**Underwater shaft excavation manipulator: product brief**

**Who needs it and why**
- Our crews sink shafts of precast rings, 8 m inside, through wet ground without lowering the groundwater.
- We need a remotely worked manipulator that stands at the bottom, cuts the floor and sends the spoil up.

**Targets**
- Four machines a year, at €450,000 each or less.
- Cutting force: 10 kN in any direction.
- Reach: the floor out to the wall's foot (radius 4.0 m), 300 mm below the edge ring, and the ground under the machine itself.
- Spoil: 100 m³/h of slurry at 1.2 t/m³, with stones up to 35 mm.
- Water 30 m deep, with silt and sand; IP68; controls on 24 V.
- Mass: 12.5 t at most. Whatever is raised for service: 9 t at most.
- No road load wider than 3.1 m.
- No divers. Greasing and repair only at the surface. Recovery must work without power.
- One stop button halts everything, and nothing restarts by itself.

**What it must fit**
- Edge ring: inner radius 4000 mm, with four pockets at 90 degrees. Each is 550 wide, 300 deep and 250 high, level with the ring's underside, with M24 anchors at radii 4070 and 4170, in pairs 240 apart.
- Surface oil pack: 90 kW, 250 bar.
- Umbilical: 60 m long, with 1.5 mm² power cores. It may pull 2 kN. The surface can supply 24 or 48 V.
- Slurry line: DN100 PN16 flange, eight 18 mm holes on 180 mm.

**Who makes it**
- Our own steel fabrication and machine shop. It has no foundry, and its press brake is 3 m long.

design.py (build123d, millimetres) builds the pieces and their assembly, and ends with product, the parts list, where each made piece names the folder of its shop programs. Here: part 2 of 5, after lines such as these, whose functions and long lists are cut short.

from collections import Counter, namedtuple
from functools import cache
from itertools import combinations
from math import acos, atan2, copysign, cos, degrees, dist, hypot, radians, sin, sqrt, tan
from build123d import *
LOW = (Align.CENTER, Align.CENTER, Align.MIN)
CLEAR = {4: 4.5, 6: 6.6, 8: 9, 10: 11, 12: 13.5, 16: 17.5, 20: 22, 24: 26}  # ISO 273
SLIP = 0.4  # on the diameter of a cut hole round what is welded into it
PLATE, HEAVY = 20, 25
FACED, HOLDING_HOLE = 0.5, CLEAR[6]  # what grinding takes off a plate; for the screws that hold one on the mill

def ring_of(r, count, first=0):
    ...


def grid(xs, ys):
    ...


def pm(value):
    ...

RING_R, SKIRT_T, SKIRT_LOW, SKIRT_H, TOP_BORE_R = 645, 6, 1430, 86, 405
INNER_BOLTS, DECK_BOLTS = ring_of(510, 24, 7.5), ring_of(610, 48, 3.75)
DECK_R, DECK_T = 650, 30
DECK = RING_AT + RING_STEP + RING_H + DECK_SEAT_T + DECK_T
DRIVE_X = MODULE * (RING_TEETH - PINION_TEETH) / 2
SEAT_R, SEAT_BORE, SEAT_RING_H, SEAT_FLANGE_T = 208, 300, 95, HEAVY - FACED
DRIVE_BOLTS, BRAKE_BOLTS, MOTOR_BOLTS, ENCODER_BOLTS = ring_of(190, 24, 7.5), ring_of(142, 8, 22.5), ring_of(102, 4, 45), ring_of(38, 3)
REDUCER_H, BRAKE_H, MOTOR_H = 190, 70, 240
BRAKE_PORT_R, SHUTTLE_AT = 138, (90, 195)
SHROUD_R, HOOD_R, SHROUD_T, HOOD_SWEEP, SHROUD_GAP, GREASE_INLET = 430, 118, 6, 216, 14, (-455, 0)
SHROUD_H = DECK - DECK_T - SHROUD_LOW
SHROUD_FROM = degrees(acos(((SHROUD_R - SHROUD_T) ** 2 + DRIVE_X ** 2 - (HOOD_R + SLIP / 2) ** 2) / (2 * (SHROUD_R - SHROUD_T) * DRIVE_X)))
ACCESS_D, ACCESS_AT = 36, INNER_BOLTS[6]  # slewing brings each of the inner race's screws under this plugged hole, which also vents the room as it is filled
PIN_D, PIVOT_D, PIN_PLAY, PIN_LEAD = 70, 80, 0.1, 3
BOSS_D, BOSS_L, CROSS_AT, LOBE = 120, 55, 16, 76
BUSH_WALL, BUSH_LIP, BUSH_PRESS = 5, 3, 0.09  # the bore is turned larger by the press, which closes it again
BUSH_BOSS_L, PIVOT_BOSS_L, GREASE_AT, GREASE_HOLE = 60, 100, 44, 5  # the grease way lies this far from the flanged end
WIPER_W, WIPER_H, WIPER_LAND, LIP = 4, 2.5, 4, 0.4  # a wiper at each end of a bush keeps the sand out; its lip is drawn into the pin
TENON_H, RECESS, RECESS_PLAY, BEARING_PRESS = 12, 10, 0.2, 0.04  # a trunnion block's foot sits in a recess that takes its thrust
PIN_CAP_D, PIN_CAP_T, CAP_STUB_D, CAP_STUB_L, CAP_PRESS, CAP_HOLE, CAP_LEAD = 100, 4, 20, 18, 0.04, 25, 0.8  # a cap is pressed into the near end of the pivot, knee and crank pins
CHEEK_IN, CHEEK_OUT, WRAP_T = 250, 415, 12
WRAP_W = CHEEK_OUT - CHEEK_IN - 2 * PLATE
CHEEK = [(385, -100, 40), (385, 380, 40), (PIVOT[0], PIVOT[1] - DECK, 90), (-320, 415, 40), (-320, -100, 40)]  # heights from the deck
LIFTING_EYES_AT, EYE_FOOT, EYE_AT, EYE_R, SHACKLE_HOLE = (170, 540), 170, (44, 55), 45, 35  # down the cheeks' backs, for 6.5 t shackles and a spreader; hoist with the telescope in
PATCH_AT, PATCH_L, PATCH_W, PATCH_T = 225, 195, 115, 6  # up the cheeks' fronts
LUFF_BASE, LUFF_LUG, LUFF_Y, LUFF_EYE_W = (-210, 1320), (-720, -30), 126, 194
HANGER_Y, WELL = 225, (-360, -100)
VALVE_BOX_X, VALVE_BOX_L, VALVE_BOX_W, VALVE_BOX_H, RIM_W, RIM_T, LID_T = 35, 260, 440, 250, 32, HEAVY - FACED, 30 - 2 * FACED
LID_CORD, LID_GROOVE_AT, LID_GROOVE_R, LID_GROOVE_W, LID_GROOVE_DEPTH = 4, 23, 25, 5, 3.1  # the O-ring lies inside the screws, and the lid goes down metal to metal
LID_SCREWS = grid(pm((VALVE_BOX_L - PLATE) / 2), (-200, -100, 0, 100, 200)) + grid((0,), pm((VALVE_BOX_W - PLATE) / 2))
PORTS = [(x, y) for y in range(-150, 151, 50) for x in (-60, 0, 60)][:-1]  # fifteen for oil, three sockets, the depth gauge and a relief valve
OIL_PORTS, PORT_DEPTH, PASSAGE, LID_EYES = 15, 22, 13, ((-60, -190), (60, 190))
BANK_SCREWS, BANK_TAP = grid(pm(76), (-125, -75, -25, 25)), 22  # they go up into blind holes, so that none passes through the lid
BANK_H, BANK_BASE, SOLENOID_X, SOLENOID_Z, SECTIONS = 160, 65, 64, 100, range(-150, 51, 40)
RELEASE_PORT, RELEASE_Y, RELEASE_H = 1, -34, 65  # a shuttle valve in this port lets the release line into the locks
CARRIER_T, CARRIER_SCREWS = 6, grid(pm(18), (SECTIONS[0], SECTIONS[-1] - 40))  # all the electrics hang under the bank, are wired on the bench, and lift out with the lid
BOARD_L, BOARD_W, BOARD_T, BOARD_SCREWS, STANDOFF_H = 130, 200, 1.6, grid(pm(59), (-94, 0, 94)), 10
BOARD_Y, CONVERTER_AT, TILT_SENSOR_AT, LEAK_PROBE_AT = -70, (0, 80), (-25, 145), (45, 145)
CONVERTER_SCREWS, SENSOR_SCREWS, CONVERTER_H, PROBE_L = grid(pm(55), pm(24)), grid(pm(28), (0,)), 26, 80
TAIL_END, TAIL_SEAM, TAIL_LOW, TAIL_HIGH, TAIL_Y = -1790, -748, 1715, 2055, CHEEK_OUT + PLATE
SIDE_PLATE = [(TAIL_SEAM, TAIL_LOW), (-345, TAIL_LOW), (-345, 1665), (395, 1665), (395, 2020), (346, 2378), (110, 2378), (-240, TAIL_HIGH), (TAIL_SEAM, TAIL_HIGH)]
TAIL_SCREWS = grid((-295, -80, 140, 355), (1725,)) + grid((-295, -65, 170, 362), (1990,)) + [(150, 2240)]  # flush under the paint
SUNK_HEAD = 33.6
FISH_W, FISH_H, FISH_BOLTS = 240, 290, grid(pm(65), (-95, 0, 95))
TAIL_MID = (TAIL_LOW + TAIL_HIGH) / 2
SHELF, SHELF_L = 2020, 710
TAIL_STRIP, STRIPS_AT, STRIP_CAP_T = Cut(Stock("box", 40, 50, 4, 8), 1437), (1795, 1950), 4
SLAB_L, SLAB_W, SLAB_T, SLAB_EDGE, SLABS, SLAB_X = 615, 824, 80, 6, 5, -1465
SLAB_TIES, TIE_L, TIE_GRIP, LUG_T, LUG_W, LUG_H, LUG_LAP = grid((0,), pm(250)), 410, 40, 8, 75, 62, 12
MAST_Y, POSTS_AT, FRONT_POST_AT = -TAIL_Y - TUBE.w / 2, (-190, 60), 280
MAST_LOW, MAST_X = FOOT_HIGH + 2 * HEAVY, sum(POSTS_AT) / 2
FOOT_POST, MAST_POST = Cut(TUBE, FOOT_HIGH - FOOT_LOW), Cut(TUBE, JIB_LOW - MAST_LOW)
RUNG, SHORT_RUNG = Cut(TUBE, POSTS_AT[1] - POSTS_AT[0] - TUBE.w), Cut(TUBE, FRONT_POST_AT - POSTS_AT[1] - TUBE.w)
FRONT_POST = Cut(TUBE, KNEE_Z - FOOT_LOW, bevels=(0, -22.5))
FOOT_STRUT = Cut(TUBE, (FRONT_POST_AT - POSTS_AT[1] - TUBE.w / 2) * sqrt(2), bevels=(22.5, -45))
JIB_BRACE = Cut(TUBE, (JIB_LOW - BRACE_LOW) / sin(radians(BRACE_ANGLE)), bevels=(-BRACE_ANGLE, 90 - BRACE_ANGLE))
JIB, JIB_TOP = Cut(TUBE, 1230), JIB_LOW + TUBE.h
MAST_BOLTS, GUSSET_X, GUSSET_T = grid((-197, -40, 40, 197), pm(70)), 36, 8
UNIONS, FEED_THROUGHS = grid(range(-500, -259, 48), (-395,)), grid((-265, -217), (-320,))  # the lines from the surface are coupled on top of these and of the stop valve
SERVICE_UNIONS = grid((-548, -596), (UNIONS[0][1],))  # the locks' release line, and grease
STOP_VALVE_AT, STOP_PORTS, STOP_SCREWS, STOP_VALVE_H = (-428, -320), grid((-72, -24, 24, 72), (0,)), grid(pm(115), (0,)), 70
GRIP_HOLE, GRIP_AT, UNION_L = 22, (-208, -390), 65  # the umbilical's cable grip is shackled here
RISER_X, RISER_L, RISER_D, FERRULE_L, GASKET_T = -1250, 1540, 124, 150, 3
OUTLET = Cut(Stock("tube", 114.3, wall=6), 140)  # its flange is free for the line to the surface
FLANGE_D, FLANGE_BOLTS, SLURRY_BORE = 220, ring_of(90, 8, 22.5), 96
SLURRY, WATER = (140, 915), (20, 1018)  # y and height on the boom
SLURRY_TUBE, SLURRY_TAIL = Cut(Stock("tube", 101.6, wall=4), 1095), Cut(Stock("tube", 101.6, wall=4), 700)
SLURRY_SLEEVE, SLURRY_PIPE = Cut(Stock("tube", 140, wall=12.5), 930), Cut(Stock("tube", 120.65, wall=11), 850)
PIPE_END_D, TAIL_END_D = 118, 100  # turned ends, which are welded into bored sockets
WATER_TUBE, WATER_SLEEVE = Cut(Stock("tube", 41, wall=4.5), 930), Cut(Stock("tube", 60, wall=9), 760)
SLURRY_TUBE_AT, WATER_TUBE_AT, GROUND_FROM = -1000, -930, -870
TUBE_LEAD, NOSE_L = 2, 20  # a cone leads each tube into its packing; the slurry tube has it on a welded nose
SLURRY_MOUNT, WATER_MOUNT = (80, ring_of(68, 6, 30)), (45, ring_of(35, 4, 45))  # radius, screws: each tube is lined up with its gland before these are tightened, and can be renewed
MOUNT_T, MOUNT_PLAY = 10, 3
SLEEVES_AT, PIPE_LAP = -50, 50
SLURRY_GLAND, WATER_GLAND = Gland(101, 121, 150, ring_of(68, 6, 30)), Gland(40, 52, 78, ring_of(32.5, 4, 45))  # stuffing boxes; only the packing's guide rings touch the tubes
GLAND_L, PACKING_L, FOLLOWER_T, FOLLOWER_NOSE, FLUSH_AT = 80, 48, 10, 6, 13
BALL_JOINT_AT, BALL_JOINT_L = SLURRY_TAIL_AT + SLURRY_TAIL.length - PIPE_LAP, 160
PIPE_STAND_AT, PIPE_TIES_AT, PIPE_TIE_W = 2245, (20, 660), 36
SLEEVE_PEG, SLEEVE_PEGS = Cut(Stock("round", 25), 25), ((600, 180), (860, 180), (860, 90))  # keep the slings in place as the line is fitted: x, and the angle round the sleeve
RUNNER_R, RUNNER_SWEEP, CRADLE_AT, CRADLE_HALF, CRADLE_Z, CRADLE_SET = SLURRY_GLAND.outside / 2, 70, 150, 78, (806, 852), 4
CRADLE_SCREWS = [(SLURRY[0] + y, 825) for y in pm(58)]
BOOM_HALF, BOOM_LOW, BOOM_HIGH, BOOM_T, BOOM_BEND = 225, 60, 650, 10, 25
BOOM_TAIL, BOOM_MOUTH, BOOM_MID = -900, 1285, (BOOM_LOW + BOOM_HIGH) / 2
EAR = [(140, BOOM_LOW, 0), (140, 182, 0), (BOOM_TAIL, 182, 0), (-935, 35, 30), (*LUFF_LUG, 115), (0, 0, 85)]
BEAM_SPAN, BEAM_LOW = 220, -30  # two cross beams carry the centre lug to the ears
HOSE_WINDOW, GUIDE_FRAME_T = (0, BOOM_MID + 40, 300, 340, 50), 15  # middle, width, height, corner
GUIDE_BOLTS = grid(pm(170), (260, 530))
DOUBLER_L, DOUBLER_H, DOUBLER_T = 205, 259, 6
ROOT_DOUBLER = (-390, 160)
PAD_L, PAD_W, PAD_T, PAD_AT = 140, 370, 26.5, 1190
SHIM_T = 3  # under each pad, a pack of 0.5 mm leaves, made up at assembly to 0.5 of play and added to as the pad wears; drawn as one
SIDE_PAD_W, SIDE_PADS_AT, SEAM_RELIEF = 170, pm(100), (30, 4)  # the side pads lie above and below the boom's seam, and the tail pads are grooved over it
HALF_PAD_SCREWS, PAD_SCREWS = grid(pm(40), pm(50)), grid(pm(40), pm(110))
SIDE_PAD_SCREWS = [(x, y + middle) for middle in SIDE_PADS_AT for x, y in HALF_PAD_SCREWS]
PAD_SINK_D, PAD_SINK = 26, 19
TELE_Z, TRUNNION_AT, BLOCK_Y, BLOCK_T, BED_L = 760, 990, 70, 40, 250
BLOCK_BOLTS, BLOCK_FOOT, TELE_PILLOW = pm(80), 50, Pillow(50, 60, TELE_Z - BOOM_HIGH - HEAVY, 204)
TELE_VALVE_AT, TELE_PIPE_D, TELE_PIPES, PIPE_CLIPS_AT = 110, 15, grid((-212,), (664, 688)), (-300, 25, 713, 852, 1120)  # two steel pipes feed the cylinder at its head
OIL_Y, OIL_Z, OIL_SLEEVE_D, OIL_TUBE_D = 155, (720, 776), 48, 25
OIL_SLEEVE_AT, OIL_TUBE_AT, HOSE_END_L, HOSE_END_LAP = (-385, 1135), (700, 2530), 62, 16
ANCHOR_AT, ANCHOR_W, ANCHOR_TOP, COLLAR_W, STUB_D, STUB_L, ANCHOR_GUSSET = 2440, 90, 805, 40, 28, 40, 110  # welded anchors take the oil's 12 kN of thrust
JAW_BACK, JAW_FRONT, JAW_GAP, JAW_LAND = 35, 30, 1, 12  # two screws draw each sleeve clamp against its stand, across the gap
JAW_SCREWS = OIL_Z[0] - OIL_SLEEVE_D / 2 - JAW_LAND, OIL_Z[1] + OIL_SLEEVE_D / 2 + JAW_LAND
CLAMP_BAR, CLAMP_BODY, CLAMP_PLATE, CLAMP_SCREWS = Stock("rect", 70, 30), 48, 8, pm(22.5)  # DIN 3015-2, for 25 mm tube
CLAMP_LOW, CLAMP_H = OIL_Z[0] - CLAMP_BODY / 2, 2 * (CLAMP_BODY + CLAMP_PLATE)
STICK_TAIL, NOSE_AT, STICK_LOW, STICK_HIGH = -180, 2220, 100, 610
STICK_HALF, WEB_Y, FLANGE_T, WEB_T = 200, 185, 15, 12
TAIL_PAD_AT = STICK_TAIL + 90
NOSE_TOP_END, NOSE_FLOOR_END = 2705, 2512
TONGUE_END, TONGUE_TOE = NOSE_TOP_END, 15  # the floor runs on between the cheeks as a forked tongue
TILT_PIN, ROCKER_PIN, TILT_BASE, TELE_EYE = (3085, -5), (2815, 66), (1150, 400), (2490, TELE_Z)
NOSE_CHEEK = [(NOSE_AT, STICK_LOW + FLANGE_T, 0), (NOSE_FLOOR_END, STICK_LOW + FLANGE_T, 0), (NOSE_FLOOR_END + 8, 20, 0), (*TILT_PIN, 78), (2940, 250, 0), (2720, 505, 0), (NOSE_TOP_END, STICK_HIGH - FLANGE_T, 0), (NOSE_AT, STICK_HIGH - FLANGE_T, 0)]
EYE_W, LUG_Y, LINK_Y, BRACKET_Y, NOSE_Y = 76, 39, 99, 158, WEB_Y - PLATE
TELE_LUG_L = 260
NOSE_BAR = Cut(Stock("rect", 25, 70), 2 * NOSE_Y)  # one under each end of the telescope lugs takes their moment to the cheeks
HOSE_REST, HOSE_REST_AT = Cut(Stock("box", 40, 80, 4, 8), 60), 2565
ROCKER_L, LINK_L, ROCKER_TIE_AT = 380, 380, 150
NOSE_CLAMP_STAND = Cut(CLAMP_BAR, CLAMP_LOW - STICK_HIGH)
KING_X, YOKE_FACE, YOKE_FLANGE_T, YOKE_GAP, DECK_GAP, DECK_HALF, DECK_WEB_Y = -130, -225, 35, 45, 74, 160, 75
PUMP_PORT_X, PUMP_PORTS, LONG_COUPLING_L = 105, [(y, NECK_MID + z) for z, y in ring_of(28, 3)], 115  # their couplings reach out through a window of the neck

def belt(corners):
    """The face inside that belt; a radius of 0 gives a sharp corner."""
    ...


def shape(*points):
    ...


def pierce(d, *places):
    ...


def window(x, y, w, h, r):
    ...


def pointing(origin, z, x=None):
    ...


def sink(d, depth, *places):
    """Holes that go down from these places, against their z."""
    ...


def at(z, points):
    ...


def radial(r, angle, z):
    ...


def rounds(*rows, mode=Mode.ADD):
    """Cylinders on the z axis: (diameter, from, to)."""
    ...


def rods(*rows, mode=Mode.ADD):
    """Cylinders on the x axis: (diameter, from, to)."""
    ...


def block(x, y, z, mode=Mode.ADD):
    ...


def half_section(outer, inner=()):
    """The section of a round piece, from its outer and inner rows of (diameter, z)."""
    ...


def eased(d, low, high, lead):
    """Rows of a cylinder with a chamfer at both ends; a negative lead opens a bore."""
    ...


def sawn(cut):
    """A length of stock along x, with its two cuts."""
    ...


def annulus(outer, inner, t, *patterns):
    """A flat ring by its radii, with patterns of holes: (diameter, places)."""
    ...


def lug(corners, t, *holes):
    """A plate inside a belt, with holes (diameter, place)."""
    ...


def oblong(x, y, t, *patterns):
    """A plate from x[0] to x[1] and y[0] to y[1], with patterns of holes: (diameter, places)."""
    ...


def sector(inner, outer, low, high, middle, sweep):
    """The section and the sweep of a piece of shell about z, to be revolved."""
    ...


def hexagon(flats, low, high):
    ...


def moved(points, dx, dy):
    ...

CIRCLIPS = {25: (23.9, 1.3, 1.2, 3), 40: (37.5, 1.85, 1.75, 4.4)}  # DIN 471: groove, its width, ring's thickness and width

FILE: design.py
def make_slew_motor():
    with BuildPart() as motor:
        rounds((230, 0, 20), (176, 20, 150))
        block(pm(62), pm(62), (150, MOTOR_H))
        block(pm(40), pm(85), (165, 225))  # cross-port relief valves
        block((0, SHUTTLE_AT[0]), pm(25), (SHUTTLE_AT[1] - 20, SHUTTLE_AT[1] + 20))  # shuttle valve: whichever line has pressure lifts the brake
        rounds((30.1, 0, MOTOR_H), (130, 40, 135), mode=Mode.SUBTRACT)
        sink(CLEAR[12], 20, *at(20, MOTOR_BOLTS))
        sink(6, 15, *at(MOTOR_H, ENCODER_BOLTS))
    return motor.part


def make_slew_motor_shaft():
    with BuildPart() as shaft:
        rounds((30, -40, MOTOR_H - 1), (124, 55, 134))  # with the block of pistons
        sink(22, 60, *at(115, ring_of(42, 7)))
    return shaft.part


def make_slew_encoder():
    with BuildPart() as encoder:
        rounds((90, 0, 8), (58, 8, 48))
        sink(CLEAR[6], 8, *at(8, ENCODER_BOLTS))
    return encoder.part


# Bosses, bushes and pins. A boss stands on z = 0, with its cross hole or grease way along x.
def boss_rows(bore, length):
    return eased(BOSS_D, 0, length, 2), eased(bore, 0, length, -1)


def boss(bore, length, locked=False, greased=False):
    with BuildPart() as piece:
        revolve(half_section(*boss_rows(bore, length)))
        if locked:
            sink(CLEAR[16], BOSS_D / 2, radial(BOSS_D / 2, 0, length - CROSS_AT))
            sink(16, BOSS_D / 2, radial(BOSS_D / 2, 180, length - CROSS_AT))
        if greased:
            sink(10, BOSS_D / 2, radial(BOSS_D / 2, 0, GREASE_AT))
    return piece.part


def make_pin_boss():
    return boss(PIN_D, BOSS_L)


def make_lock_boss():
    return boss(PIN_D, BOSS_L, locked=True)


def make_cheek_boss():
    return boss(PIVOT_D, BOSS_L)


def make_cheek_lock_boss():
    return boss(PIVOT_D, BOSS_L, locked=True)


def make_bush_boss():
    return boss(PIN_D + 2 * BUSH_WALL, BUSH_BOSS_L, greased=True)


def make_pivot_boss():
    return boss(PIVOT_D + 2 * BUSH_WALL, PIVOT_BOSS_L, greased=True)


def wipers_at(length):
    return WIPER_LAND - BUSH_LIP, length - 2 - WIPER_LAND - WIPER_W


def bush_rows(d, length):
    """The flange lies under z = 0. Outer rows, inner rows, and the grooves for grease and wipers: diameter, start, width."""
    seat = d + 2 * BUSH_WALL + BUSH_PRESS
    outer = [(seat - 1.5, length - 2), (seat, length - 4), (seat, 0), (BOSS_D - 10, 0), (BOSS_D - 10, -BUSH_LIP)]
    return outer, eased(d + BUSH_PRESS, -BUSH_LIP, length - 2, -1), (d + 3, GREASE_AT - 3, 6), *[(d + 2 * WIPER_H, z, WIPER_W) for z in wipers_at(length)]


def bush(d, length):
    outer, inner, *grooves = bush_rows(d, length)
    with BuildPart() as piece:
        revolve(half_section(outer, inner))
        rounds(*[(groove, z, z + width) for groove, z, width in grooves], mode=Mode.SUBTRACT)
        sink(GREASE_HOLE, d / 2 + 2, radial(d, 0, GREASE_AT))
    return piece.part


def make_pin_bush():
    return bush(PIN_D, BUSH_BOSS_L)


def make_pivot_bush():
    return bush(PIVOT_D, PIVOT_BOSS_L)


def wiper(d):
    """Its lip looks toward +z."""
    outside, half = d + 2 * WIPER_H, WIPER_W / 2
    with BuildPart() as ring:
        revolve(half_section([(outside, half), (outside, -half)], [(d - 2 * LIP, half), (d - 2 * LIP, half - 1), (d + 1, -half)]))
    return ring.part


def make_pin_wiper():
    return wiper(PIN_D)


def make_pivot_wiper():
    return wiper(PIVOT_D)


def pillow(p, outline, d, places):
    """A trunnion block, its bore on z and its foot toward -y; the screws go down from places (x, y)."""
    with BuildPart() as piece:
        add(lug(outline, BLOCK_T, (p.bore, (0, 0))))
        for x in ((-p.tenon, -p.tenon / 2), (p.tenon / 2, p.tenon)):
            block(x, (-p.foot, TENON_H - p.foot), (0, BLOCK_T), Mode.SUBTRACT)
        for x, y in places:
            sink(CLEAR[d], y + p.foot, pointing((x, y, BLOCK_T / 2), (0, 1, 0)))
    return piece.part


def bearing(p):
    with BuildPart() as piece:
        revolve(half_section(eased(p.bore + BEARING_PRESS, 0, BLOCK_T, 0.8), eased(p.trunnion, 0, BLOCK_T, -0.5)))
    return piece.part


# diameter, length, and the cross hole's distance from the far end, which is z = 0
PIVOT_PIN = (PIVOT_D, 2 * (CHEEK_OUT - 15 + BOSS_L), CROSS_AT)
LUFF_PIN = (PIN_D, 2 * (HANGER_Y + BOSS_L), CROSS_AT)
EYE_PIN = (PIN_D, 2 * (LUG_Y + BOSS_L), CROSS_AT)
NOSE_PIN = (PIN_D, 2 * (NOSE_Y + BOSS_L), CROSS_AT)
LINK_PIN = (PIN_D, 2 * BRACKET_Y, BOSS_L - CROSS_AT)
KING_HALF = DECK_GAP + BUSH_BOSS_L - 2
KING_PIN = (PIN_D, 2 * KING_HALF, KING_HALF - (YOKE_GAP + HEAVY) + BOSS_L - CROSS_AT)


def pin(d, length, cross, capped=False):
    with BuildPart() as piece:
        revolve(half_section(eased(d - PIN_PLAY, 0, length, PIN_LEAD)))
        sink(CLEAR[16], d, radial(d / 2, 0, cross))
        if capped:
            revolve(half_section([(CAP_STUB_D + 2 * CAP_LEAD, length), (CAP_STUB_D, length - CAP_LEAD), (CAP_STUB_D, length - CAP_HOLE)]), mode=Mode.SUBTRACT)
    return piece.part


PIN_CAP = [(CAP_STUB_D - 1, CAP_STUB_L), (CAP_STUB_D + CAP_PRESS, CAP_STUB_L - 2), (CAP_STUB_D + CAP_PRESS, 0), (PIN_CAP_D, 0), (PIN_CAP_D, 1 - PIN_CAP_T), (PIN_CAP_D - 2, -PIN_CAP_T)]


def make_pin_cap():
    with BuildPart() as cap:
        revolve(half_section(PIN_CAP))
    return cap.part


def make_pivot_pin():
    return pin(*PIVOT_PIN, capped=True)


def make_luff_pin():
    return pin(*LUFF_PIN)


def make_eye_pin():
    return pin(*EYE_PIN)


def make_tilt_pin():
    return pin(*NOSE_PIN)


def make_rocker_pin():
    return pin(*NOSE_PIN)


def make_crank_pin():
    return pin(*LINK_PIN, capped=True)


def make_knee_pin():
    return pin(*LINK_PIN, capped=True)


def make_king_pin():
    return pin(*KING_PIN)


def make_grease_nipple():
    with BuildPart() as nipple:
        extrude(*hexagon(11, 0, 3))
        rounds((10, -5.5, 0), (5, 3, 7), (6.5, 7, 10.5))
    return nipple.part


# The turret
SOCKET = BOSS_D + SLIP


def make_deck():
    with BuildPart() as deck:
        with BuildSketch():
            Circle(DECK_R)
            pierce(CLEAR[20], *DECK_BOLTS)
            pierce(SEAT_BORE - 80, (DRIVE_X, 0))
            pierce(ACCESS_D, ACCESS_AT)
            pierce(24, GREASE_INLET)
            for y in pm(LUFF_Y):
                window(sum(WELL) / 2, y, WELL[1] - WELL[0], LUFF_EYE_W + 4, 20)
        extrude(amount=DECK_T)
    return deck.part


def make_access_plug():
    with BuildPart() as plug:
        rounds((ACCESS_D, -16, 0), (ACCESS_D + 6, 0, 5))
        extrude(*hexagon(19, -5.5, 5), mode=Mode.SUBTRACT)
    return plug.part


def make_gear_shroud():
    with BuildPart() as shroud:
        revolve(*sector(SHROUD_R - SHROUD_T, SHROUD_R, 0, SHROUD_H, 180, 360 - 2 * SHROUD_FROM))
    return shroud.part


def make_pinion_hood():
    with BuildPart() as hood:
        revolve(*sector(HOOD_R - SHROUD_T, HOOD_R, 0, SHROUD_H, 180, HOOD_SWEEP))
    return hood.part


def make_shroud_floor():
    """A ring with a lobe under the pinion."""
    with BuildPart() as floor:
        with BuildSketch():
            with Locations((DRIVE_X, 0)):
                Circle(HOOD_R + SHROUD_T)
            add(Circle(SHROUD_R, mode=Mode.PRIVATE) - Circle(TOP_BORE_R, mode=Mode.PRIVATE))
            Circle(SHROUD_R, mode=Mode.INTERSECT)
        extrude(amount=PLATE)
    return floor.part


def make_gear_seal():
    """Stretched round the floor's edge; its lip looks inward, and is drawn into the pedestal's top, which is z = 0."""
    back, grip, top = SHROUD_R + 8, SHROUD_R - LIP, SHROUD_GAP + PLATE - 2
    with BuildPart() as seal:
        with BuildSketch(Plane.XZ):
            shape((back, top), (grip, top), (grip, SHROUD_GAP - 3), (SHROUD_R - 16, 1.5), (SHROUD_R - 14, -2 * LIP), (back, SHROUD_GAP - 5))
        revolve(axis=Axis.Z)
    return seal.part


def make_drive_seat():
    return annulus(SEAT_R, SEAT_BORE / 2 + 10, SEAT_RING_H)


def make_seat_flange():
    return annulus(SEAT_R, SEAT_BORE / 2, SEAT_FLANGE_T, (16, DRIVE_BOLTS))


def hanger(back):
    (x, z), top = LUFF_BASE, DECK - DECK_T
    return lug([(x, z, LOBE), (x + 170, top, 0), (x - back, top, 0)], HEAVY, (SOCKET, LUFF_BASE))


def make_hanger():
    return hanger(100)


def make_centre_hanger():
    """Bridges the well from end to end."""
    return hanger(180)


def cheek_face(inset=0):
    with BuildSketch() as face:
        add(belt([(x, y, r - inset) for x, y, r in CHEEK]))
        Rectangle(2000, 400, align=(Align.CENTER, Align.MAX), mode=Mode.SUBTRACT)
    return face.sketch


def cheek_plate(d, places):
    with BuildPart() as plate:
        with BuildSketch():
            add(cheek_face())
            pierce(SOCKET, CHEEK[2][:2])
            pierce(d, *places)
        extrude(amount=PLATE)
    return plate.part


def make_outer_cheek():
    return cheek_plate(16, moved(TAIL_SCREWS, 0, -DECK))


def make_inner_cheek():
    return cheek_plate(30, [(-290, 45)])  # floods and drains the box


def make_cheek_wrap():
    with BuildPart() as wrap:
        with BuildSketch():
            add(cheek_face())
            add(cheek_face(WRAP_T), mode=Mode.SUBTRACT)
        extrude(amount=WRAP_W)
    return wrap.part


def make_cheek_patch():
    return oblong(pm(PATCH_L / 2), pm(PATCH_W / 2), PATCH_T)


def make_lifting_eye():
    return lug([(-EYE_FOOT / 2, 0, 0), (EYE_FOOT / 2, 0, 0), (*EYE_AT, EYE_R)], HEAVY, (SHACKLE_HOLE, EYE_AT))


def make_box_side():
    return oblong(pm(VALVE_BOX_W / 2), (0, VALVE_BOX_H - RIM_T), PLATE)


def make_box_end():
    return oblong(pm(VALVE_BOX_L / 2 - PLATE), (0, VALVE_BOX_H - RIM_T), PLATE)


def groove_face(grow=0):
    """What the middle of the O-ring's groove runs round."""
    with BuildSketch() as face:
        RectangleRounded(VALVE_BOX_L - 2 * (LID_GROOVE_AT - grow), VALVE_BOX_W - 2 * (LID_GROOVE_AT - grow), LID_GROOVE_R + grow)
    return face.sketch


def make_box_rim():
    with BuildPart() as rim:
        with BuildSketch():
            Rectangle(VALVE_BOX_L, VALVE_BOX_W)
            add(groove_face(LID_GROOVE_AT - RIM_W), mode=Mode.SUBTRACT)
        extrude(amount=RIM_T)
        with BuildSketch(Plane.XY.offset(RIM_T)):
            add(groove_face(LID_GROOVE_W / 2))
            add(groove_face(-LID_GROOVE_W / 2), mode=Mode.SUBTRACT)
        extrude(amount=-LID_GROOVE_DEPTH, mode=Mode.SUBTRACT)
        sink(10, RIM_T, *at(RIM_T, LID_SCREWS))
    return rim.part


def make_box_seal():
    path = groove_face().wire()
    with BuildPart() as ring:
        with BuildSketch(Plane(path @ 0, z_dir=path % 0)):
            Circle(LID_CORD / 2)
        sweep(path=path)
    return ring.part


def make_box_lid():
    """The manifold: its underside is ground, and the bank's O-rings lie round the plain ends of the passages."""
    with BuildPart() as lid:
        add(oblong(pm(VALVE_BOX_L / 2 + 4), pm(VALVE_BOX_W / 2 + 4), LID_T, (CLEAR[10], LID_SCREWS), (PASSAGE, PORTS)))
        sink(12, BANK_TAP, *at(BANK_TAP, BANK_SCREWS))
        sink(24, PORT_DEPTH, *at(LID_T, PORTS))
        sink(10, 24, *at(LID_T, LID_EYES))
    return lid.part


def make_eye_bolt():
    with BuildPart() as eye:
        rounds((10, -17, 0), (25, 0, 8))
        with Locations((0, 0, 22.5)):
            Torus(17.5, 4.9, rotation=(90, 0, 0))
    return eye.part


def make_valve_bank():
    """Hangs under the lid with its ports on the lid's; each section has two solenoids."""
    with BuildPart() as bank:
        block(pm(88), (SECTIONS[0] - 22, SECTIONS[-1] + 22), (-BANK_BASE, 0))
        for y in SECTIONS:
            block(pm(26), (y - 19.5, y + 19.5), (-BANK_H, -BANK_BASE))
            with Locations((0, y, -SOLENOID_Z)):
                Cylinder(18, 2 * SOLENOID_X, rotation=(0, 90, 0))
        sink(PASSAGE, 40, *at(0, PORTS[:OIL_PORTS]))
        sink(CLEAR[12], BANK_BASE, *at(0, BANK_SCREWS))
        sink(6, 20, *[pointing((x, y, -BANK_H), (0, 0, -1)) for x, y in CARRIER_SCREWS])
    return bank.part


CARRIER_THREADS = moved(BOARD_SCREWS, 0, BOARD_Y) + moved(CONVERTER_SCREWS, *CONVERTER_AT) + moved(SENSOR_SCREWS, *TILT_SENSOR_AT)


def make_carrier():
    return oblong(pm(BOARD_L / 2 + 3), pm(175), CARRIER_T, (CLEAR[6], CARRIER_SCREWS), (4, CARRIER_THREADS), (10, [LEAK_PROBE_AT]))


def make_converter():
    with BuildPart() as converter:
        block(pm(61), pm(31), (0, 4))
        block(pm(48), pm(31), (4, CONVERTER_H))
        sink(CLEAR[4], 4, *at(4, CONVERTER_SCREWS))
    return converter.part


def make_node_board():
    with BuildPart() as board:
        with BuildSketch():
            RectangleRounded(BOARD_L, BOARD_W, 3)
            pierce(4.3, *BOARD_SCREWS)
        extrude(amount=BOARD_T)
    return board.part


def make_standoff():
    with BuildPart() as standoff:
        extrude(*hexagon(7, 0, STANDOFF_H))
        rounds((4, -6, 0))
        sink(4, 8, (0, 0, STANDOFF_H))
    return standoff.part


def make_tilt_sensor():
    with BuildPart() as sensor:
        block(pm(35), pm(20), (0, 4))
        block(pm(21), pm(20), (4, 28))
        sink(CLEAR[4], 4, *at(4, SENSOR_SCREWS))
    return sensor.part


def make_leak_probe():
    with BuildPart() as probe:
        extrude(*hexagon(17, 0, 8))
        rounds((10, -CARRIER_T, 0), (8, 8, PROBE_L), (24, PROBE_L - 24, PROBE_L - 2))
    return probe.part


def fitting(d, length, bore):
    """Screws into an M24 port."""
    with BuildPart() as piece:
        extrude(*hexagon(32, 0, 14))
        rounds((24, -16, 0), (d, 14, length))
        if bore:
            rounds((bore, -16, length), mode=Mode.SUBTRACT)
    return piece.part


def make_hose_coupling():
    return fitting(28, 45, 12)


def make_release_valve():
    """Whichever has the higher pressure, the port under it or the outer cone, feeds the inner cone; its ball is not drawn."""
    with BuildPart() as valve:
        add(fitting(24, RELEASE_H, 0))
        block(pm(16), (RELEASE_Y - 16, 16), (14, 44))
        with Locations((0, RELEASE_Y, 14)):
            Cylinder(12, RELEASE_H - 14, align=LOW)
        sink(8, RELEASE_H + 16, (0, 0, RELEASE_H))
        sink(8, RELEASE_H - 24, (0, RELEASE_Y, RELEASE_H))
        sink(6, -RELEASE_Y, pointing((0, 0, 30), (0, 1, 0)))
    return valve.part


def make_long_coupling():
    with BuildPart() as piece:
        extrude(*hexagon(32, LONG_COUPLING_L - 45, LONG_COUPLING_L - 31))
        rounds((24, -16, 0), (28, 0, LONG_COUPLING_L))
        rounds((14, -16, LONG_COUPLING_L), mode=Mode.SUBTRACT)
    return piece.part


def make_subsea_socket():
    return fitting(26, 45, 10)


def make_depth_gauge():
    return fitting(27, 70, 0)


def make_relief_valve():
    return fitting(24, 36, 0)


def bulkhead_fitting(bore):
    """Goes through a plain hole, and has a cone or a socket at each end."""
    with BuildPart() as piece:
        extrude(*hexagon(32, 0, 14))
        rounds((24, -UNION_L, 45))
        rounds(*([(bore, -UNION_L, 45)] if bore else [(16, -UNION_L, 15 - UNION_L), (16, 30, 45)]), mode=Mode.SUBTRACT)
    return piece.part


def make_bulkhead_union():
    return bulkhead_fitting(14)


def make_feed_through():
    return bulkhead_fitting(0)


def make_bulkhead_nut():
    with BuildPart() as piece:
        extrude(*hexagon(32, 0, 10))
        rounds((24, 0, 10), mode=Mode.SUBTRACT)
    return piece.part


def make_stop_valve():
    """The pump's and the cutter's pairs run down through it; a solenoid holds each pair's bypass shut."""
    with BuildPart() as valve:
        block(pm(STOP_SCREWS[1][0] + 15), pm(36), (0, STOP_VALVE_H))
        block(pm(30), (36, 80), (15, STOP_VALVE_H - 15))
        with Locations(*[pointing((x, 36, STOP_VALVE_H / 2), (0, 1, 0)) for x in pm(48)]):
            Cylinder(20, 70, align=LOW)
        sink(14, STOP_VALVE_H, *at(STOP_VALVE_H, STOP_PORTS))
        sink(24, 20, *at(STOP_VALVE_H, STOP_PORTS), *at(20, STOP_PORTS))
        sink(CLEAR[12], STOP_VALVE_H, *at(STOP_VALVE_H, STOP_SCREWS))
    return valve.part


# Tail and counterweight
FISH_PLACES = moved(FISH_BOLTS, TAIL_SEAM, TAIL_MID)


def side_plate(face):
    """face: the z of the side that looks outward."""
    with BuildPart() as plate:
        with BuildSketch():
            shape(*SIDE_PLATE)
            pierce(16, *[p for p in FISH_PLACES if p[0] > TAIL_SEAM])
        extrude(amount=PLATE)
        with Locations(*[pointing((x, y, face), (0, 0, 1 if face else -1)) for x, y in TAIL_SCREWS]):
            CounterSinkHole(CLEAR[16] / 2, SUNK_HEAD / 2, PLATE, 90)
    return plate.part


def make_near_side_plate():
    return side_plate(PLATE)


def make_far_side_plate():
    return side_plate(0)


def make_tail_beam():
    return oblong((TAIL_END, TAIL_SEAM), (TAIL_LOW, TAIL_HIGH), PLATE, (16, [p for p in FISH_PLACES if p[0] < TAIL_SEAM]))


def make_fishplate():
    return oblong(pm(FISH_W / 2), pm(FISH_H / 2), PLATE, (CLEAR[16], FISH_BOLTS))


def make_tail_web():
    return oblong(pm(CHEEK_OUT), (TAIL_LOW, SHELF - PLATE), PLATE)


def make_shelf():
    return oblong((TAIL_END, TAIL_END + SHELF_L), pm(CHEEK_OUT), PLATE, (CLEAR[20], moved(SLAB_TIES, SLAB_X, 0)))


def make_tail_strip():
    return sawn(TAIL_STRIP)


def make_strip_cap():
    """Its hole floods and drains the strip."""
    s = TAIL_STRIP.stock
    with BuildPart() as cap:
        with BuildSketch():
            RectangleRounded(s.w, s.h, s.r)
            pierce(5, (0, s.wall + 3 - s.h / 2))
        extrude(amount=STRIP_CAP_T)
    return cap.part


def slab_blank():
    with BuildPart() as slab:
        Box(SLAB_L, SLAB_W, SLAB_T, align=LOW)
        chamfer(slab.edges().filter_by(Plane.XY), SLAB_EDGE)
    return slab.part


def make_slab():
    with BuildPart() as slab:
        add(slab_blank())
        sink(CLEAR[20], SLAB_T, *at(SLAB_T, SLAB_TIES))
    return slab.part


def make_top_slab():
    with BuildPart() as slab:
        add(slab_blank())
        sink(20, 55, *[pointing((x, y, 0), (0, 0, -1)) for x, y in SLAB_TIES])
    return slab.part


def make_corner_lug():
    """Laps the slab below and keeps the stack in line."""
    return lug([(0, 0, 0), (LUG_W, 0, 0), (LUG_W, 4, 0), (4, LUG_H, 0), (0, LUG_H, 0)], LUG_T)


# The mast
def make_foot_post():
    return sawn(FOOT_POST)


def make_front_post():
    return sawn(FRONT_POST)


def make_foot_strut():
    return sawn(FOOT_STRUT)


def make_rung():
    return sawn(RUNG)


def make_short_rung():
    return sawn(SHORT_RUNG)


def make_mast_flange():
    return oblong(pm(222), pm(95), HEAVY, (CLEAR[16], MAST_BOLTS), (30, grid([x - MAST_X for x in POSTS_AT], (0,))))


def make_mast_gusset():
    return lug([(0, 0, 0), (42, 0, 0), (42, 6, 0), (6, 80, 0), (0, 80, 0)], GUSSET_T)


def make_mast_post():
    return sawn(MAST_POST)


def make_jib():
    return sawn(JIB)


def make_jib_brace():
    return sawn(JIB_BRACE)

def make_coupling_plate():
    with BuildPart() as plate:
        with BuildSketch():
            shape((-628, MAST_Y - 40), (-175, MAST_Y - 40), (-175, -270), (-628, -270))
            window(*STOP_VALVE_AT, 2 * STOP_PORTS[-1][0] + 44, 44, 10)
            pierce(25, *UNIONS, *SERVICE_UNIONS, *FEED_THROUGHS)
            pierce(12, *moved(STOP_SCREWS, *STOP_VALVE_AT))
            pierce(GRIP_HOLE, GRIP_AT)
        extrude(amount=PLATE)
    return plate.part


def make_riser_hanger():
    """The outlet's lower flange: the riser is bolted up under it."""
    return lug([(0, 0, FLANGE_D / 2 + 10), (320, -20, 20), (320, 20, 20)], PLATE, (OUTLET.stock.w + SLIP, (0, 0)), *[(16, p) for p in FLANGE_BOLTS])


def make_outlet_pipe():
    return sawn(OUTLET)


def make_outlet_flange():
    return annulus(FLANGE_D / 2, (OUTLET.stock.w + SLIP) / 2, PLATE, (18, FLANGE_BOLTS))


def make_riser():
    with BuildPart() as hose:
        rounds((RISER_D, PLATE, RISER_L - PLATE))
        rounds((100, 0, RISER_L), mode=Mode.SUBTRACT)
    return hose.part


def make_riser_end():
    with BuildPart() as ferrule:
        rounds((FLANGE_D, 0, PLATE), (136, PLATE, FERRULE_L))
        rounds((100, 0, PLATE), (RISER_D, PLATE, FERRULE_L), mode=Mode.SUBTRACT)
        sink(18, PLATE, *at(PLATE, FLANGE_BOLTS))
    return ferrule.part


def ball_joint(socket):
    """Its tapped flange ends at z = BALL_JOINT_L."""
    with BuildPart() as joint:
        rounds((124, 0, BALL_JOINT_L), (196, 12, 36), (FLANGE_D, BALL_JOINT_L - PLATE, BALL_JOINT_L))
        with Locations((0, 0, 78)):
            Sphere(82, -38, 38)
        rounds((SLURRY_BORE, 0, BALL_JOINT_L), (socket, 0, PIPE_LAP), mode=Mode.SUBTRACT)
        sink(16, PLATE, *at(BALL_JOINT_L, FLANGE_BOLTS))
    return joint.part


def make_riser_joint():
    return ball_joint(100)


def make_boom_joint():
    return ball_joint(TAIL_END_D + SLIP)


def make_hose_tail():
    with BuildPart() as tail:
        rounds((FLANGE_D, 0, PLATE), (132, PLATE, 130))
        rounds((SLURRY_BORE, 0, 130), mode=Mode.SUBTRACT)
        sink(18, PLATE, *at(PLATE, FLANGE_BOLTS))
    return tail.part


def make_flange_gasket():
    """Full face, to EN 1514-1, DN100 PN16."""
    return annulus(FLANGE_D / 2, 52, GASKET_T, (18, FLANGE_BOLTS))


# The outer boom
def boom_face(grow=0):
    with BuildSketch() as face:
        RectangleRounded(2 * (BOOM_HALF + grow), BOOM_HIGH - BOOM_LOW + 2 * grow, BOOM_BEND + BOOM_T + grow)
    return face.sketch


def channel(start, end, grow, t):
    """The boom's lower half, or a strap round it, under the seam at z = 0; grow: how far its outside lies from the boom's."""
    with BuildPart() as piece:
        with BuildSketch(Plane.YZ.offset(start)):
            add(boom_face(grow))
            add(boom_face(grow - t), mode=Mode.SUBTRACT)
            Rectangle(1000, 400, align=(Align.CENTER, Align.MIN), mode=Mode.SUBTRACT)
        extrude(amount=end - start)
        sink(CLEAR[12], t, *at(BOOM_LOW - BOOM_MID - grow + t, moved(PAD_SCREWS, PAD_AT, 0)))
        sink(CLEAR[12], 2 * (BOOM_HALF + grow), *[pointing((PAD_AT + x, BOOM_HALF + grow, z), (0, 1, 0)) for x, z in SIDE_PAD_SCREWS if z < 0])
    return piece.part


CHANNEL, MOUTH_STRAP = (BOOM_TAIL, BOOM_MOUTH, 0, BOOM_T), (BOOM_MOUTH - HEAVY - DOUBLER_L, BOOM_MOUTH - HEAVY, DOUBLER_T, DOUBLER_T)


def make_boom_channel():
    return channel(*CHANNEL)


def make_mouth_strap():
    return channel(*MOUTH_STRAP)


def make_boom_ear():
    return lug(EAR, PLATE, (SOCKET, (0, 0)), (SOCKET, LUFF_LUG))


def make_centre_lug():
    back, front = (LUFF_LUG[0] + x for x in pm(BEAM_SPAN / 2))
    return lug([(*LUFF_LUG, LOBE), (front, BEAM_LOW, 0), (front, BOOM_LOW, 0), (back, BOOM_LOW, 0), (back, BEAM_LOW, 0)], HEAVY, (SOCKET, LUFF_LUG))


def make_cross_beam():
    return oblong(pm(BOOM_HALF), (BEAM_LOW, BOOM_LOW), HEAVY)


def make_mouth_doubler():
    end = BOOM_MOUTH - HEAVY - PAD_AT
    return oblong((end - DOUBLER_L, end), (BOOM_MID - BOOM_LOW - BOOM_BEND - BOOM_T - DOUBLER_H, DOUBLER_H), DOUBLER_T, (CLEAR[12], [p for p in SIDE_PAD_SCREWS if p[1] > 0]))


def make_root_doubler():
    """Lies above and ahead of the ear."""
    (back, front), (ear_x, ear_z, _), edge = ROOT_DOUBLER, EAR[1], BOOM_BEND + BOOM_T + 1
    with BuildPart() as plate:
        with BuildSketch():
            shape((back, ear_z), (ear_x, ear_z), (ear_x, BOOM_LOW + edge), (front, BOOM_LOW + edge), (front, BOOM_HIGH - edge), (back, BOOM_HIGH - edge))
        extrude(amount=DOUBLER_T)
    return plate.part


def make_pipe_clip():
    """Welded on the boom's corner."""
    y, z = TELE_PIPES[-1]
    with BuildPart() as clip:
        with BuildSketch():
            shape((y - 16, BOOM_HIGH - 18), (y + 16, BOOM_HIGH - 18), (y + 16, z + 16), (y - 16, z + 16))
            with Locations((0, BOOM_MID)):
                add(boom_face(), mode=Mode.SUBTRACT)
            pierce(TELE_PIPE_D + 0.5, *TELE_PIPES)
        extrude(amount=PLATE)
    return clip.part


def make_collar():
    with BuildPart() as collar:
        with BuildSketch():
            RectangleRounded(2 * (BOOM_HALF + 35), BOOM_HIGH - BOOM_LOW + 90, 30)
            add(boom_face(SLIP / 2), mode=Mode.SUBTRACT)
        extrude(amount=HEAVY)
    return collar.part


def make_boom_end():
    """Closes the tail, lets the hoses in, and carries the two telescopic pipes."""
    with BuildPart() as plate:
        with BuildSketch():
            add(belt([(-190, BOOM_LOW + 35, 35), (190, BOOM_LOW + 35, 35), (*SLURRY, 85), (*WATER, 50), (-40, BOOM_HIGH + 20, 0), (-190, BOOM_HIGH - 35, 35)]))
            window(*HOSE_WINDOW)
            pierce(12, *GUIDE_BOLTS)
            for tube, centre, (_, screws) in ((SLURRY_TUBE, SLURRY, SLURRY_MOUNT), (WATER_TUBE, WATER, WATER_MOUNT)):
                pierce(tube.stock.w + MOUNT_PLAY, centre)
                pierce(CLEAR[8], *moved(screws, *centre))
        extrude(amount=PLATE)
    return plate.part


def make_hose_guide():
    """The hoses slide over it, clear of the steel's edge, as the boom telescopes."""
    y, z, width, height, corner = HOSE_WINDOW
    with BuildPart() as guide:
        with BuildSketch():
            with Locations((y, z)):
                RectangleRounded(width + 90, height + 70, corner)
            window(y, z, width - 12, height - 12, corner - 6)
            pierce(CLEAR[12], *GUIDE_BOLTS)
        extrude(amount=GUIDE_FRAME_T)
    return guide.part


def pad(width, d, screws, sunk=False):
    with BuildPart() as piece:
        Box(PAD_L, width, PAD_T, align=LOW)
        chamfer(piece.edges().filter_by(Axis.Y).group_by(Axis.Z)[-1], 3)
        sink(d, PAD_T, *at(PAD_T, screws))
        if sunk:
            sink(PAD_SINK_D, PAD_SINK, *at(PAD_T, screws))
            block(pm(PAD_L), pm(SEAM_RELIEF[0] / 2), (PAD_T - SEAM_RELIEF[1], PAD_T), Mode.SUBTRACT)
    return piece.part


def make_side_pad():
    return pad(SIDE_PAD_W, 12, HALF_PAD_SCREWS)


def make_mouth_pad():
    return pad(PAD_W, 12, PAD_SCREWS)


def make_tail_pad():
    return pad(PAD_W, CLEAR[12], PAD_SCREWS, sunk=True)


def make_pad_shim():
    return oblong(pm(PAD_L / 2), pm(PAD_W / 2), SHIM_T, (CLEAR[12], PAD_SCREWS))


def make_side_shim():
    return oblong(pm(PAD_L / 2), pm(SIDE_PAD_W / 2), SHIM_T, (CLEAR[12], HALF_PAD_SCREWS))


BED_HALF = BOOM_HALF - BOOM_BEND - BOOM_T - 2
BED_HOLDS = grid(pm(114), pm(150))  # holding holes


def make_trunnion_bed():
    with BuildPart() as bed:
        add(oblong(pm(BED_L / 2), pm(BED_HALF), HEAVY + RECESS, (20, grid(BLOCK_BOLTS, pm(BLOCK_Y + BLOCK_T / 2))), (HOLDING_HOLE, BED_HOLDS)))
        block(pm((TELE_PILLOW.tenon + RECESS_PLAY) / 2), pm(BED_HALF), (HEAVY, HEAVY + RECESS), Mode.SUBTRACT)
    return bed.part


def tele_block_outline(stock=0):
    low, half = -TELE_PILLOW.foot, TELE_PILLOW.tenon / 2 + 5
    return [(-half, low - stock, 0), (half, low - stock, 0), (half, low + BLOCK_FOOT, 0), (55, low + BLOCK_FOOT, 0), (0, 0, 52), (-55, low + BLOCK_FOOT, 0), (-half, low + BLOCK_FOOT, 0)]


def make_trunnion_block():
    return pillow(TELE_PILLOW, tele_block_outline(), 20, grid(BLOCK_BOLTS, (BLOCK_FOOT - TELE_PILLOW.foot,)))


def make_telescope_bearing():
    return bearing(TELE_PILLOW)


def jaw(corners, d, depth, face):
    """One side of a clamp round two oil sleeves, drawn in y and z about them; its screw holes go inward from face."""
    with BuildPart() as piece:
        with BuildSketch():
            shape(*corners)
            pierce(OIL_SLEEVE_D, *grid((0,), OIL_Z))
        extrude(amount=PLATE)
        sink(d, depth, *[pointing((face, z, PLATE / 2), (1, 0, 0)) for z in JAW_SCREWS])
    return piece.part


JAW_LOW, JAW_TOP = JAW_SCREWS[0] - JAW_LAND, JAW_SCREWS[1] + JAW_LAND


def make_boom_clamp_stand():
    face, sill = -JAW_GAP / 2, JAW_LOW - 4
    return jaw([(-JAW_BACK, BOOM_HIGH), (JAW_FRONT, BOOM_HIGH), (JAW_FRONT, sill), (face, sill), (face, JAW_TOP), (-JAW_BACK, JAW_TOP)], 10, 24, face)


def make_sleeve_clamp():
    return jaw([(JAW_GAP / 2, JAW_LOW), (JAW_FRONT, JAW_LOW), (JAW_FRONT, JAW_TOP), (JAW_GAP / 2, JAW_TOP)], CLEAR[10], JAW_FRONT, JAW_FRONT)


def make_nose_clamp_stand():
    with BuildPart() as stand:
        add(sawn(NOSE_CLAMP_STAND))
        sink(10, 28, *[pointing((NOSE_CLAMP_STAND.length, y, 0), (1, 0, 0)) for y in CLAMP_SCREWS])
    return stand.part


def make_cradle_stand():
    """Welded on the boom's far corner; the far oil sleeves pass through it."""
    (y, z), half, top = SLURRY, CRADLE_HALF - 4, CRADLE_Z[1] - 7
    with BuildPart() as stand:
        with BuildSketch():
            shape((y - half, BOOM_HIGH - 18), (y + half, BOOM_HIGH - 18), (y + half, top), (y - half, top))
            with Locations((0, BOOM_MID)):
                add(boom_face(), mode=Mode.SUBTRACT)
            pierce(2 * RUNNER_R + 20, SLURRY)
            window(OIL_Y, sum(OIL_Z) / 2, OIL_SLEEVE_D + 12, OIL_Z[1] - OIL_Z[0] + OIL_SLEEVE_D + 12, OIL_SLEEVE_D / 2)
            pierce(12, *CRADLE_SCREWS)
        extrude(amount=PLATE)
    return stand.part


def make_cradle():
    (left, right), (low, top) = (SLURRY[0] + y for y in pm(CRADLE_HALF)), CRADLE_Z
    with BuildPart() as cradle:
        with BuildSketch():
            shape((left, low), (right, low), (right, top), (left, top))
            pierce(2 * RUNNER_R + 0.2, SLURRY)
            with Locations(*CRADLE_SCREWS):
                SlotCenterToCenter(2 * CRADLE_SET, CLEAR[12], rotation=90, mode=Mode.SUBTRACT)
        extrude(amount=GUIDE_FRAME_T)
    return cradle.part


def anchor(foot, d):
    return oblong(pm(ANCHOR_W / 2), (foot, ANCHOR_TOP), PLATE, (d + 1, grid((0,), OIL_Z)))


def make_sleeve_anchor():
    return anchor(BOOM_HIGH, STUB_D)


def make_tube_anchor():
    return anchor(STICK_HIGH, OIL_TUBE_D)


def make_anchor_gusset():
    return lug([(0, 0, 0), (0, ANCHOR_GUSSET, 0), (-10, ANCHOR_GUSSET, 0), (-ANCHOR_GUSSET, 10, 0), (-ANCHOR_GUSSET, 0, 0)], 10)


def make_tube_clamp():
    """Two pairs of shells, each under a steel plate; drawn as one block."""
    with BuildPart() as clamp:
        Box(CLAMP_BAR.h, CLAMP_BAR.w, CLAMP_H, align=LOW)
        sink(OIL_TUBE_D, CLAMP_BAR.h, *[pointing((CLAMP_BAR.h / 2, 0, z - CLAMP_LOW), (1, 0, 0)) for z in OIL_Z])
        sink(CLEAR[10], CLAMP_H, *at(CLAMP_H, grid((0,), CLAMP_SCREWS)))
    return clamp.part


def make_oil_sleeve():
    start, end = OIL_SLEEVE_AT
    with BuildPart() as sleeve:
        rods((OIL_SLEEVE_D, start, end), (STUB_D, start - STUB_L, start))
        rods((OIL_SLEEVE_D - 12, start + 20, end - 60), (OIL_TUBE_D + 0.1, start + 20, end), (14, start - STUB_L, end), mode=Mode.SUBTRACT)
    return sleeve.part


OIL_GROOVE = ANCHOR_AT + PLATE + 0.5


def make_oil_tube():
    """Its collar pushes on the anchor and keys it to its neighbour; a circlip draws it out."""
    (start, end), (groove, width, _, _) = OIL_TUBE_AT, CIRCLIPS[OIL_TUBE_D]
    with BuildPart() as tube:
        rods((OIL_TUBE_D, start, OIL_GROOVE), (groove, OIL_GROOVE, OIL_GROOVE + width), (OIL_TUBE_D, OIL_GROOVE + width, end - HOSE_END_LAP - 2), (24, end - HOSE_END_LAP - 2, end))
        block((ANCHOR_AT - 12, ANCHOR_AT), pm(COLLAR_W / 2), pm((OIL_Z[1] - OIL_Z[0] - 0.2) / 2))
        rods((OIL_TUBE_D - 7, start, end), mode=Mode.SUBTRACT)
    return tube.part


def make_hose_end():
    with BuildPart() as piece:
        extrude(*hexagon(32, 0, 20))
        rounds((26, 20, 26), (35, 26, HOSE_END_L))
        rounds((24, 0, HOSE_END_LAP), (14, 0, HOSE_END_L), mode=Mode.SUBTRACT)
    return piece.part


def turned_end(cut, d, length=PIPE_LAP):
    """Rows of (diameter, depth from the end) of a tube's end that is turned down to d."""
    return [(d - 2, 0), (d, 1), (d, length), (cut.stock.w, length)]


def socket_end(cut, d):
    """The same of an end that is bored to take d."""
    return [(d + SLIP + 2, 0), (d + SLIP, 1), (d + SLIP, PIPE_LAP), (cut.stock.w - 2 * cut.stock.wall, PIPE_LAP)]


def machined_tube(cut, back, front):
    """A sawn tube on the x axis; back and front are the rows of its ends, or empty."""
    with BuildPart() as tube:
        add(sawn(cut))
        for rows, x, sign in ((back, 0, 1), (front, cut.length, -1)):
            if rows:
                with BuildSketch():
                    shape(*[(x + sign * depth, d / 2) for d, depth in [*rows, (rows[-1][0], 0)]])
                revolve(axis=Axis.X, mode=Mode.SUBTRACT)
    return tube.part


def ground_tube(cut, start, g, front=()):
    """Ground to size where the packing runs."""
    ground = GROUND_FROM - start
    with BuildPart() as tube:
        add(machined_tube(cut, (), front))
        with BuildSketch(Plane.YZ.offset(ground)):
            Circle(cut.stock.w)
            Circle(g.tube / 2, mode=Mode.SUBTRACT)
        extrude(amount=cut.length - ground, mode=Mode.SUBTRACT)
    return tube.part


WATER_TUBE_END = [(WATER_GLAND.tube - 2 * TUBE_LEAD, 0), (WATER_TUBE.stock.w, 10)]
NOSE_D, NOSE_BORE = SLURRY_GLAND.tube - 0.2, SLURRY_TUBE.stock.w - 2 * SLURRY_TUBE.stock.wall
TUBE_NOSE = [(NOSE_D - 2 * TUBE_LEAD, NOSE_L), (NOSE_D, NOSE_L - 8), (NOSE_D, 0)], [(NOSE_BORE, NOSE_L), (NOSE_BORE, 0)]
SLURRY_SLEEVE_ENDS = (), socket_end(SLURRY_SLEEVE, PIPE_END_D)
SLURRY_PIPE_ENDS = turned_end(SLURRY_PIPE, PIPE_END_D), socket_end(SLURRY_PIPE, TAIL_END_D)
SLURRY_TAIL_ENDS = turned_end(SLURRY_TAIL, TAIL_END_D), turned_end(SLURRY_TAIL, TAIL_END_D, BALL_JOINT_AT + PIPE_LAP - PIPE_STAND_AT)


def make_slurry_tube():
    return ground_tube(SLURRY_TUBE, SLURRY_TUBE_AT, SLURRY_GLAND)


def make_tube_nose():
    with BuildPart() as nose:
        revolve(half_section(*TUBE_NOSE))
    return nose.part


def make_slurry_sleeve():
    return machined_tube(SLURRY_SLEEVE, *SLURRY_SLEEVE_ENDS)


def make_runner():
    with BuildPart() as runner:
        revolve(*sector(SLURRY_SLEEVE.stock.w / 2, RUNNER_R, 0, SLURRY_SLEEVE.length, 0, RUNNER_SWEEP))
    return runner.part


def make_sleeve_peg():
    return sawn(SLEEVE_PEG)


def make_slurry_pipe():
    return machined_tube(SLURRY_PIPE, *SLURRY_PIPE_ENDS)


def make_slurry_tail():
    return machined_tube(SLURRY_TAIL, *SLURRY_TAIL_ENDS)


def make_water_tube():
    return ground_tube(WATER_TUBE, WATER_TUBE_AT, WATER_GLAND, WATER_TUBE_END)


def make_water_sleeve():
    return sawn(WATER_SLEEVE)


def make_pipe_flange():
    return annulus(FLANGE_D / 2, (SLURRY_TUBE.stock.w + SLIP) / 2, PLATE, (16, FLANGE_BOLTS))


def tube_mount(tube, r, screws):
    return annulus(r, (tube.stock.w + SLIP) / 2, MOUNT_T, (8, screws))


def make_slurry_mount():
    return tube_mount(SLURRY_TUBE, *SLURRY_MOUNT)


def make_water_mount():
    return tube_mount(WATER_TUBE, *WATER_MOUNT)


PACKING_SEAT = GLAND_L - FOLLOWER_NOSE - PACKING_L


def gland_rows(g):
    """Outer and inner rows; it is welded on at z = 0, and its throat is clear of the tube."""
    return eased(g.outside, 0, GLAND_L, 1), [(g.packing + 2, GLAND_L), (g.packing, GLAND_L - 1), (g.packing, PACKING_SEAT), (g.tube + 4, PACKING_SEAT), (g.tube + 4, 0)]


def gland(g):
    with BuildPart() as piece:
        revolve(half_section(*gland_rows(g)))
        sink(6, 16, *at(GLAND_L, g.screws))
        sink(10, g.outside / 2, radial(g.outside / 2, 0, FLUSH_AT))
    return piece.part


def make_slurry_gland():
    return gland(SLURRY_GLAND)


def make_water_gland():
    return gland(WATER_GLAND)


def follower_rows(g):
    nose = g.packing - 0.2
    outer = [(nose - 1, FOLLOWER_NOSE), (nose, FOLLOWER_NOSE - 0.5), (nose, 0), (g.outside, 0), (g.outside, 1 - FOLLOWER_T), (g.outside - 2, -FOLLOWER_T)]
    return outer, eased(g.tube + 3, -FOLLOWER_T, FOLLOWER_NOSE, -1)


def follower(g):
    """Unscrewed and slid back along the tube, it lets the split packing be renewed in place."""
    with BuildPart() as piece:
        revolve(half_section(*follower_rows(g)))
        sink(CLEAR[6], FOLLOWER_T, *at(0, g.screws))
    return piece.part


def make_slurry_follower():
    return follower(SLURRY_GLAND)


def make_water_follower():
    return follower(WATER_GLAND)


def packing(g):
    """Scraper, guide ring, chevron seal, guide ring, scraper; the three lips are drawn into the tube. As one ring."""
    lip = g.tube - 0.15 * (g.packing - g.tube)
    bore = [row for z in (PACKING_L - 4, PACKING_L / 2, 4) for row in ((g.tube, z + 4), (lip, z + 1), (lip, z - 1), (g.tube, z - 4))]
    with BuildPart() as ring:
        revolve(half_section([(g.packing, PACKING_L), (g.packing, 0)], bore))
    return ring.part


def make_slurry_seal():
    return packing(SLURRY_GLAND)


def make_water_seal():
    return packing(WATER_GLAND)


def flush_fitting(bore):
    with BuildPart() as nipple:
        extrude(*hexagon(14, 0, 8))
        rounds((10, -8, 0), (10, 8, 20))
        rounds((4, -4, 20), (bore, -8, 0), mode=Mode.SUBTRACT)
    return nipple.part


def make_flush_tap():
    """Lets the jet water out of its gland."""
    return flush_fitting(4)


def make_flush_nipple():
    """Lets 2.4 l/min of it into the slurry gland, and no slurry back; its ball is not drawn."""
    return flush_fitting(1.5)


def make_water_cap():
    return annulus(WATER_SLEEVE.stock.w / 2, 12, PLATE)


def make_pipe_tie():
    """A web between the two sleeves."""
    with BuildPart() as tie:
        with BuildSketch():
            add(belt([(*SLURRY, PIPE_TIE_W / 2), (*WATER, PIPE_TIE_W / 2)]))
            pierce(SLURRY_SLEEVE.stock.w + SLIP, SLURRY)
            pierce(WATER_SLEEVE.stock.w + SLIP, WATER)
        extrude(amount=10)
    return tie.part


def make_pipe_stand():
    with BuildPart() as stand:
        with BuildSketch():
            add(belt([(70, STICK_HIGH, 0), (STICK_HALF, STICK_HIGH, 0), (*SLURRY, 78)]))
            pierce(TAIL_END_D + SLIP, SLURRY)
            pierce(OIL_TUBE_D + 1, *grid((OIL_Y,), OIL_Z))
        extrude(amount=PLATE)
    return stand.part


# The inner boom
TAIL_PAD_SCREWS = moved(PAD_SCREWS, TAIL_PAD_AT, 0)
CROSS_SCREW_HOLE = (TILT_BASE[0], LUG_Y + BOSS_L - CROSS_AT)


def make_stick_top():
    return oblong((STICK_TAIL, NOSE_AT), pm(STICK_HALF), FLANGE_T, (12, TAIL_PAD_SCREWS), (36, [CROSS_SCREW_HOLE]))


def make_stick_floor():
    return oblong((STICK_TAIL, NOSE_AT), pm(STICK_HALF), FLANGE_T, (12, TAIL_PAD_SCREWS))


def make_stick_web():
    """The large hole lets the tilt cylinder's pin in."""
    return oblong((STICK_TAIL, NOSE_AT), (STICK_LOW + FLANGE_T, STICK_HIGH - FLANGE_T), WEB_T, (12, moved(TAIL_PAD_SCREWS, 0, BOOM_MID)), (90, [TILT_BASE]))


def make_nose_top():
    return oblong((NOSE_AT, NOSE_TOP_END), pm(STICK_HALF), FLANGE_T)


def make_nose_floor():
    """Its tongue takes the cheeks' side force past their step; the round notch eases it into them, and lets the hoses out."""
    with BuildPart() as floor:
        with BuildSketch():
            with Locations((NOSE_AT, 0)):
                Rectangle(NOSE_FLOOR_END - NOSE_AT, 2 * STICK_HALF, align=(Align.MIN, Align.CENTER))
                Rectangle(TONGUE_END - NOSE_AT, 2 * NOSE_Y, align=(Align.MIN, Align.CENTER))
            pierce(2 * (NOSE_Y - TONGUE_TOE), (TONGUE_END, 0))
        extrude(amount=FLANGE_T)
    return floor.part


def make_nose_cheek():
    return lug(NOSE_CHEEK, PLATE, (SOCKET, TILT_PIN), (SOCKET, ROCKER_PIN))


def make_tilt_lug():
    """Stands from floor to top, so that both take the cylinder's force in their own planes."""
    return oblong((TILT_BASE[0] - 170, TILT_BASE[0] + 88), (STICK_LOW + FLANGE_T, STICK_HIGH - FLANGE_T), HEAVY, (SOCKET, [TILT_BASE]))


def make_telescope_lug():
    back, front = (TELE_EYE[0] + x for x in pm(TELE_LUG_L / 2))
    return lug([(back, STICK_HIGH, 0), (front, STICK_HIGH, 0), (front, STICK_HIGH + 15, 0), (*TELE_EYE, LOBE), (back, STICK_HIGH + 15, 0)], HEAVY, (SOCKET, TELE_EYE))


def make_nose_bar():
    return sawn(NOSE_BAR)


def make_hose_rest():
    return sawn(HOSE_REST)


# The wrist
def dog_bone(length, waist):
    with BuildPart() as plate:
        with BuildSketch() as face:
            Rectangle(length, waist, align=(Align.MIN, Align.CENTER))
            with Locations((0, 0), (length, 0)):
                Circle(LOBE)
            fillet([v for v in face.vertices() if 0 < v.X < length and abs(abs(v.Y) - waist / 2) < 0.1], 60)
            pierce(SOCKET, (0, 0), (length, 0))
        extrude(amount=HEAVY)
    return plate.part


def make_rocker():
    return dog_bone(ROCKER_L, 90)
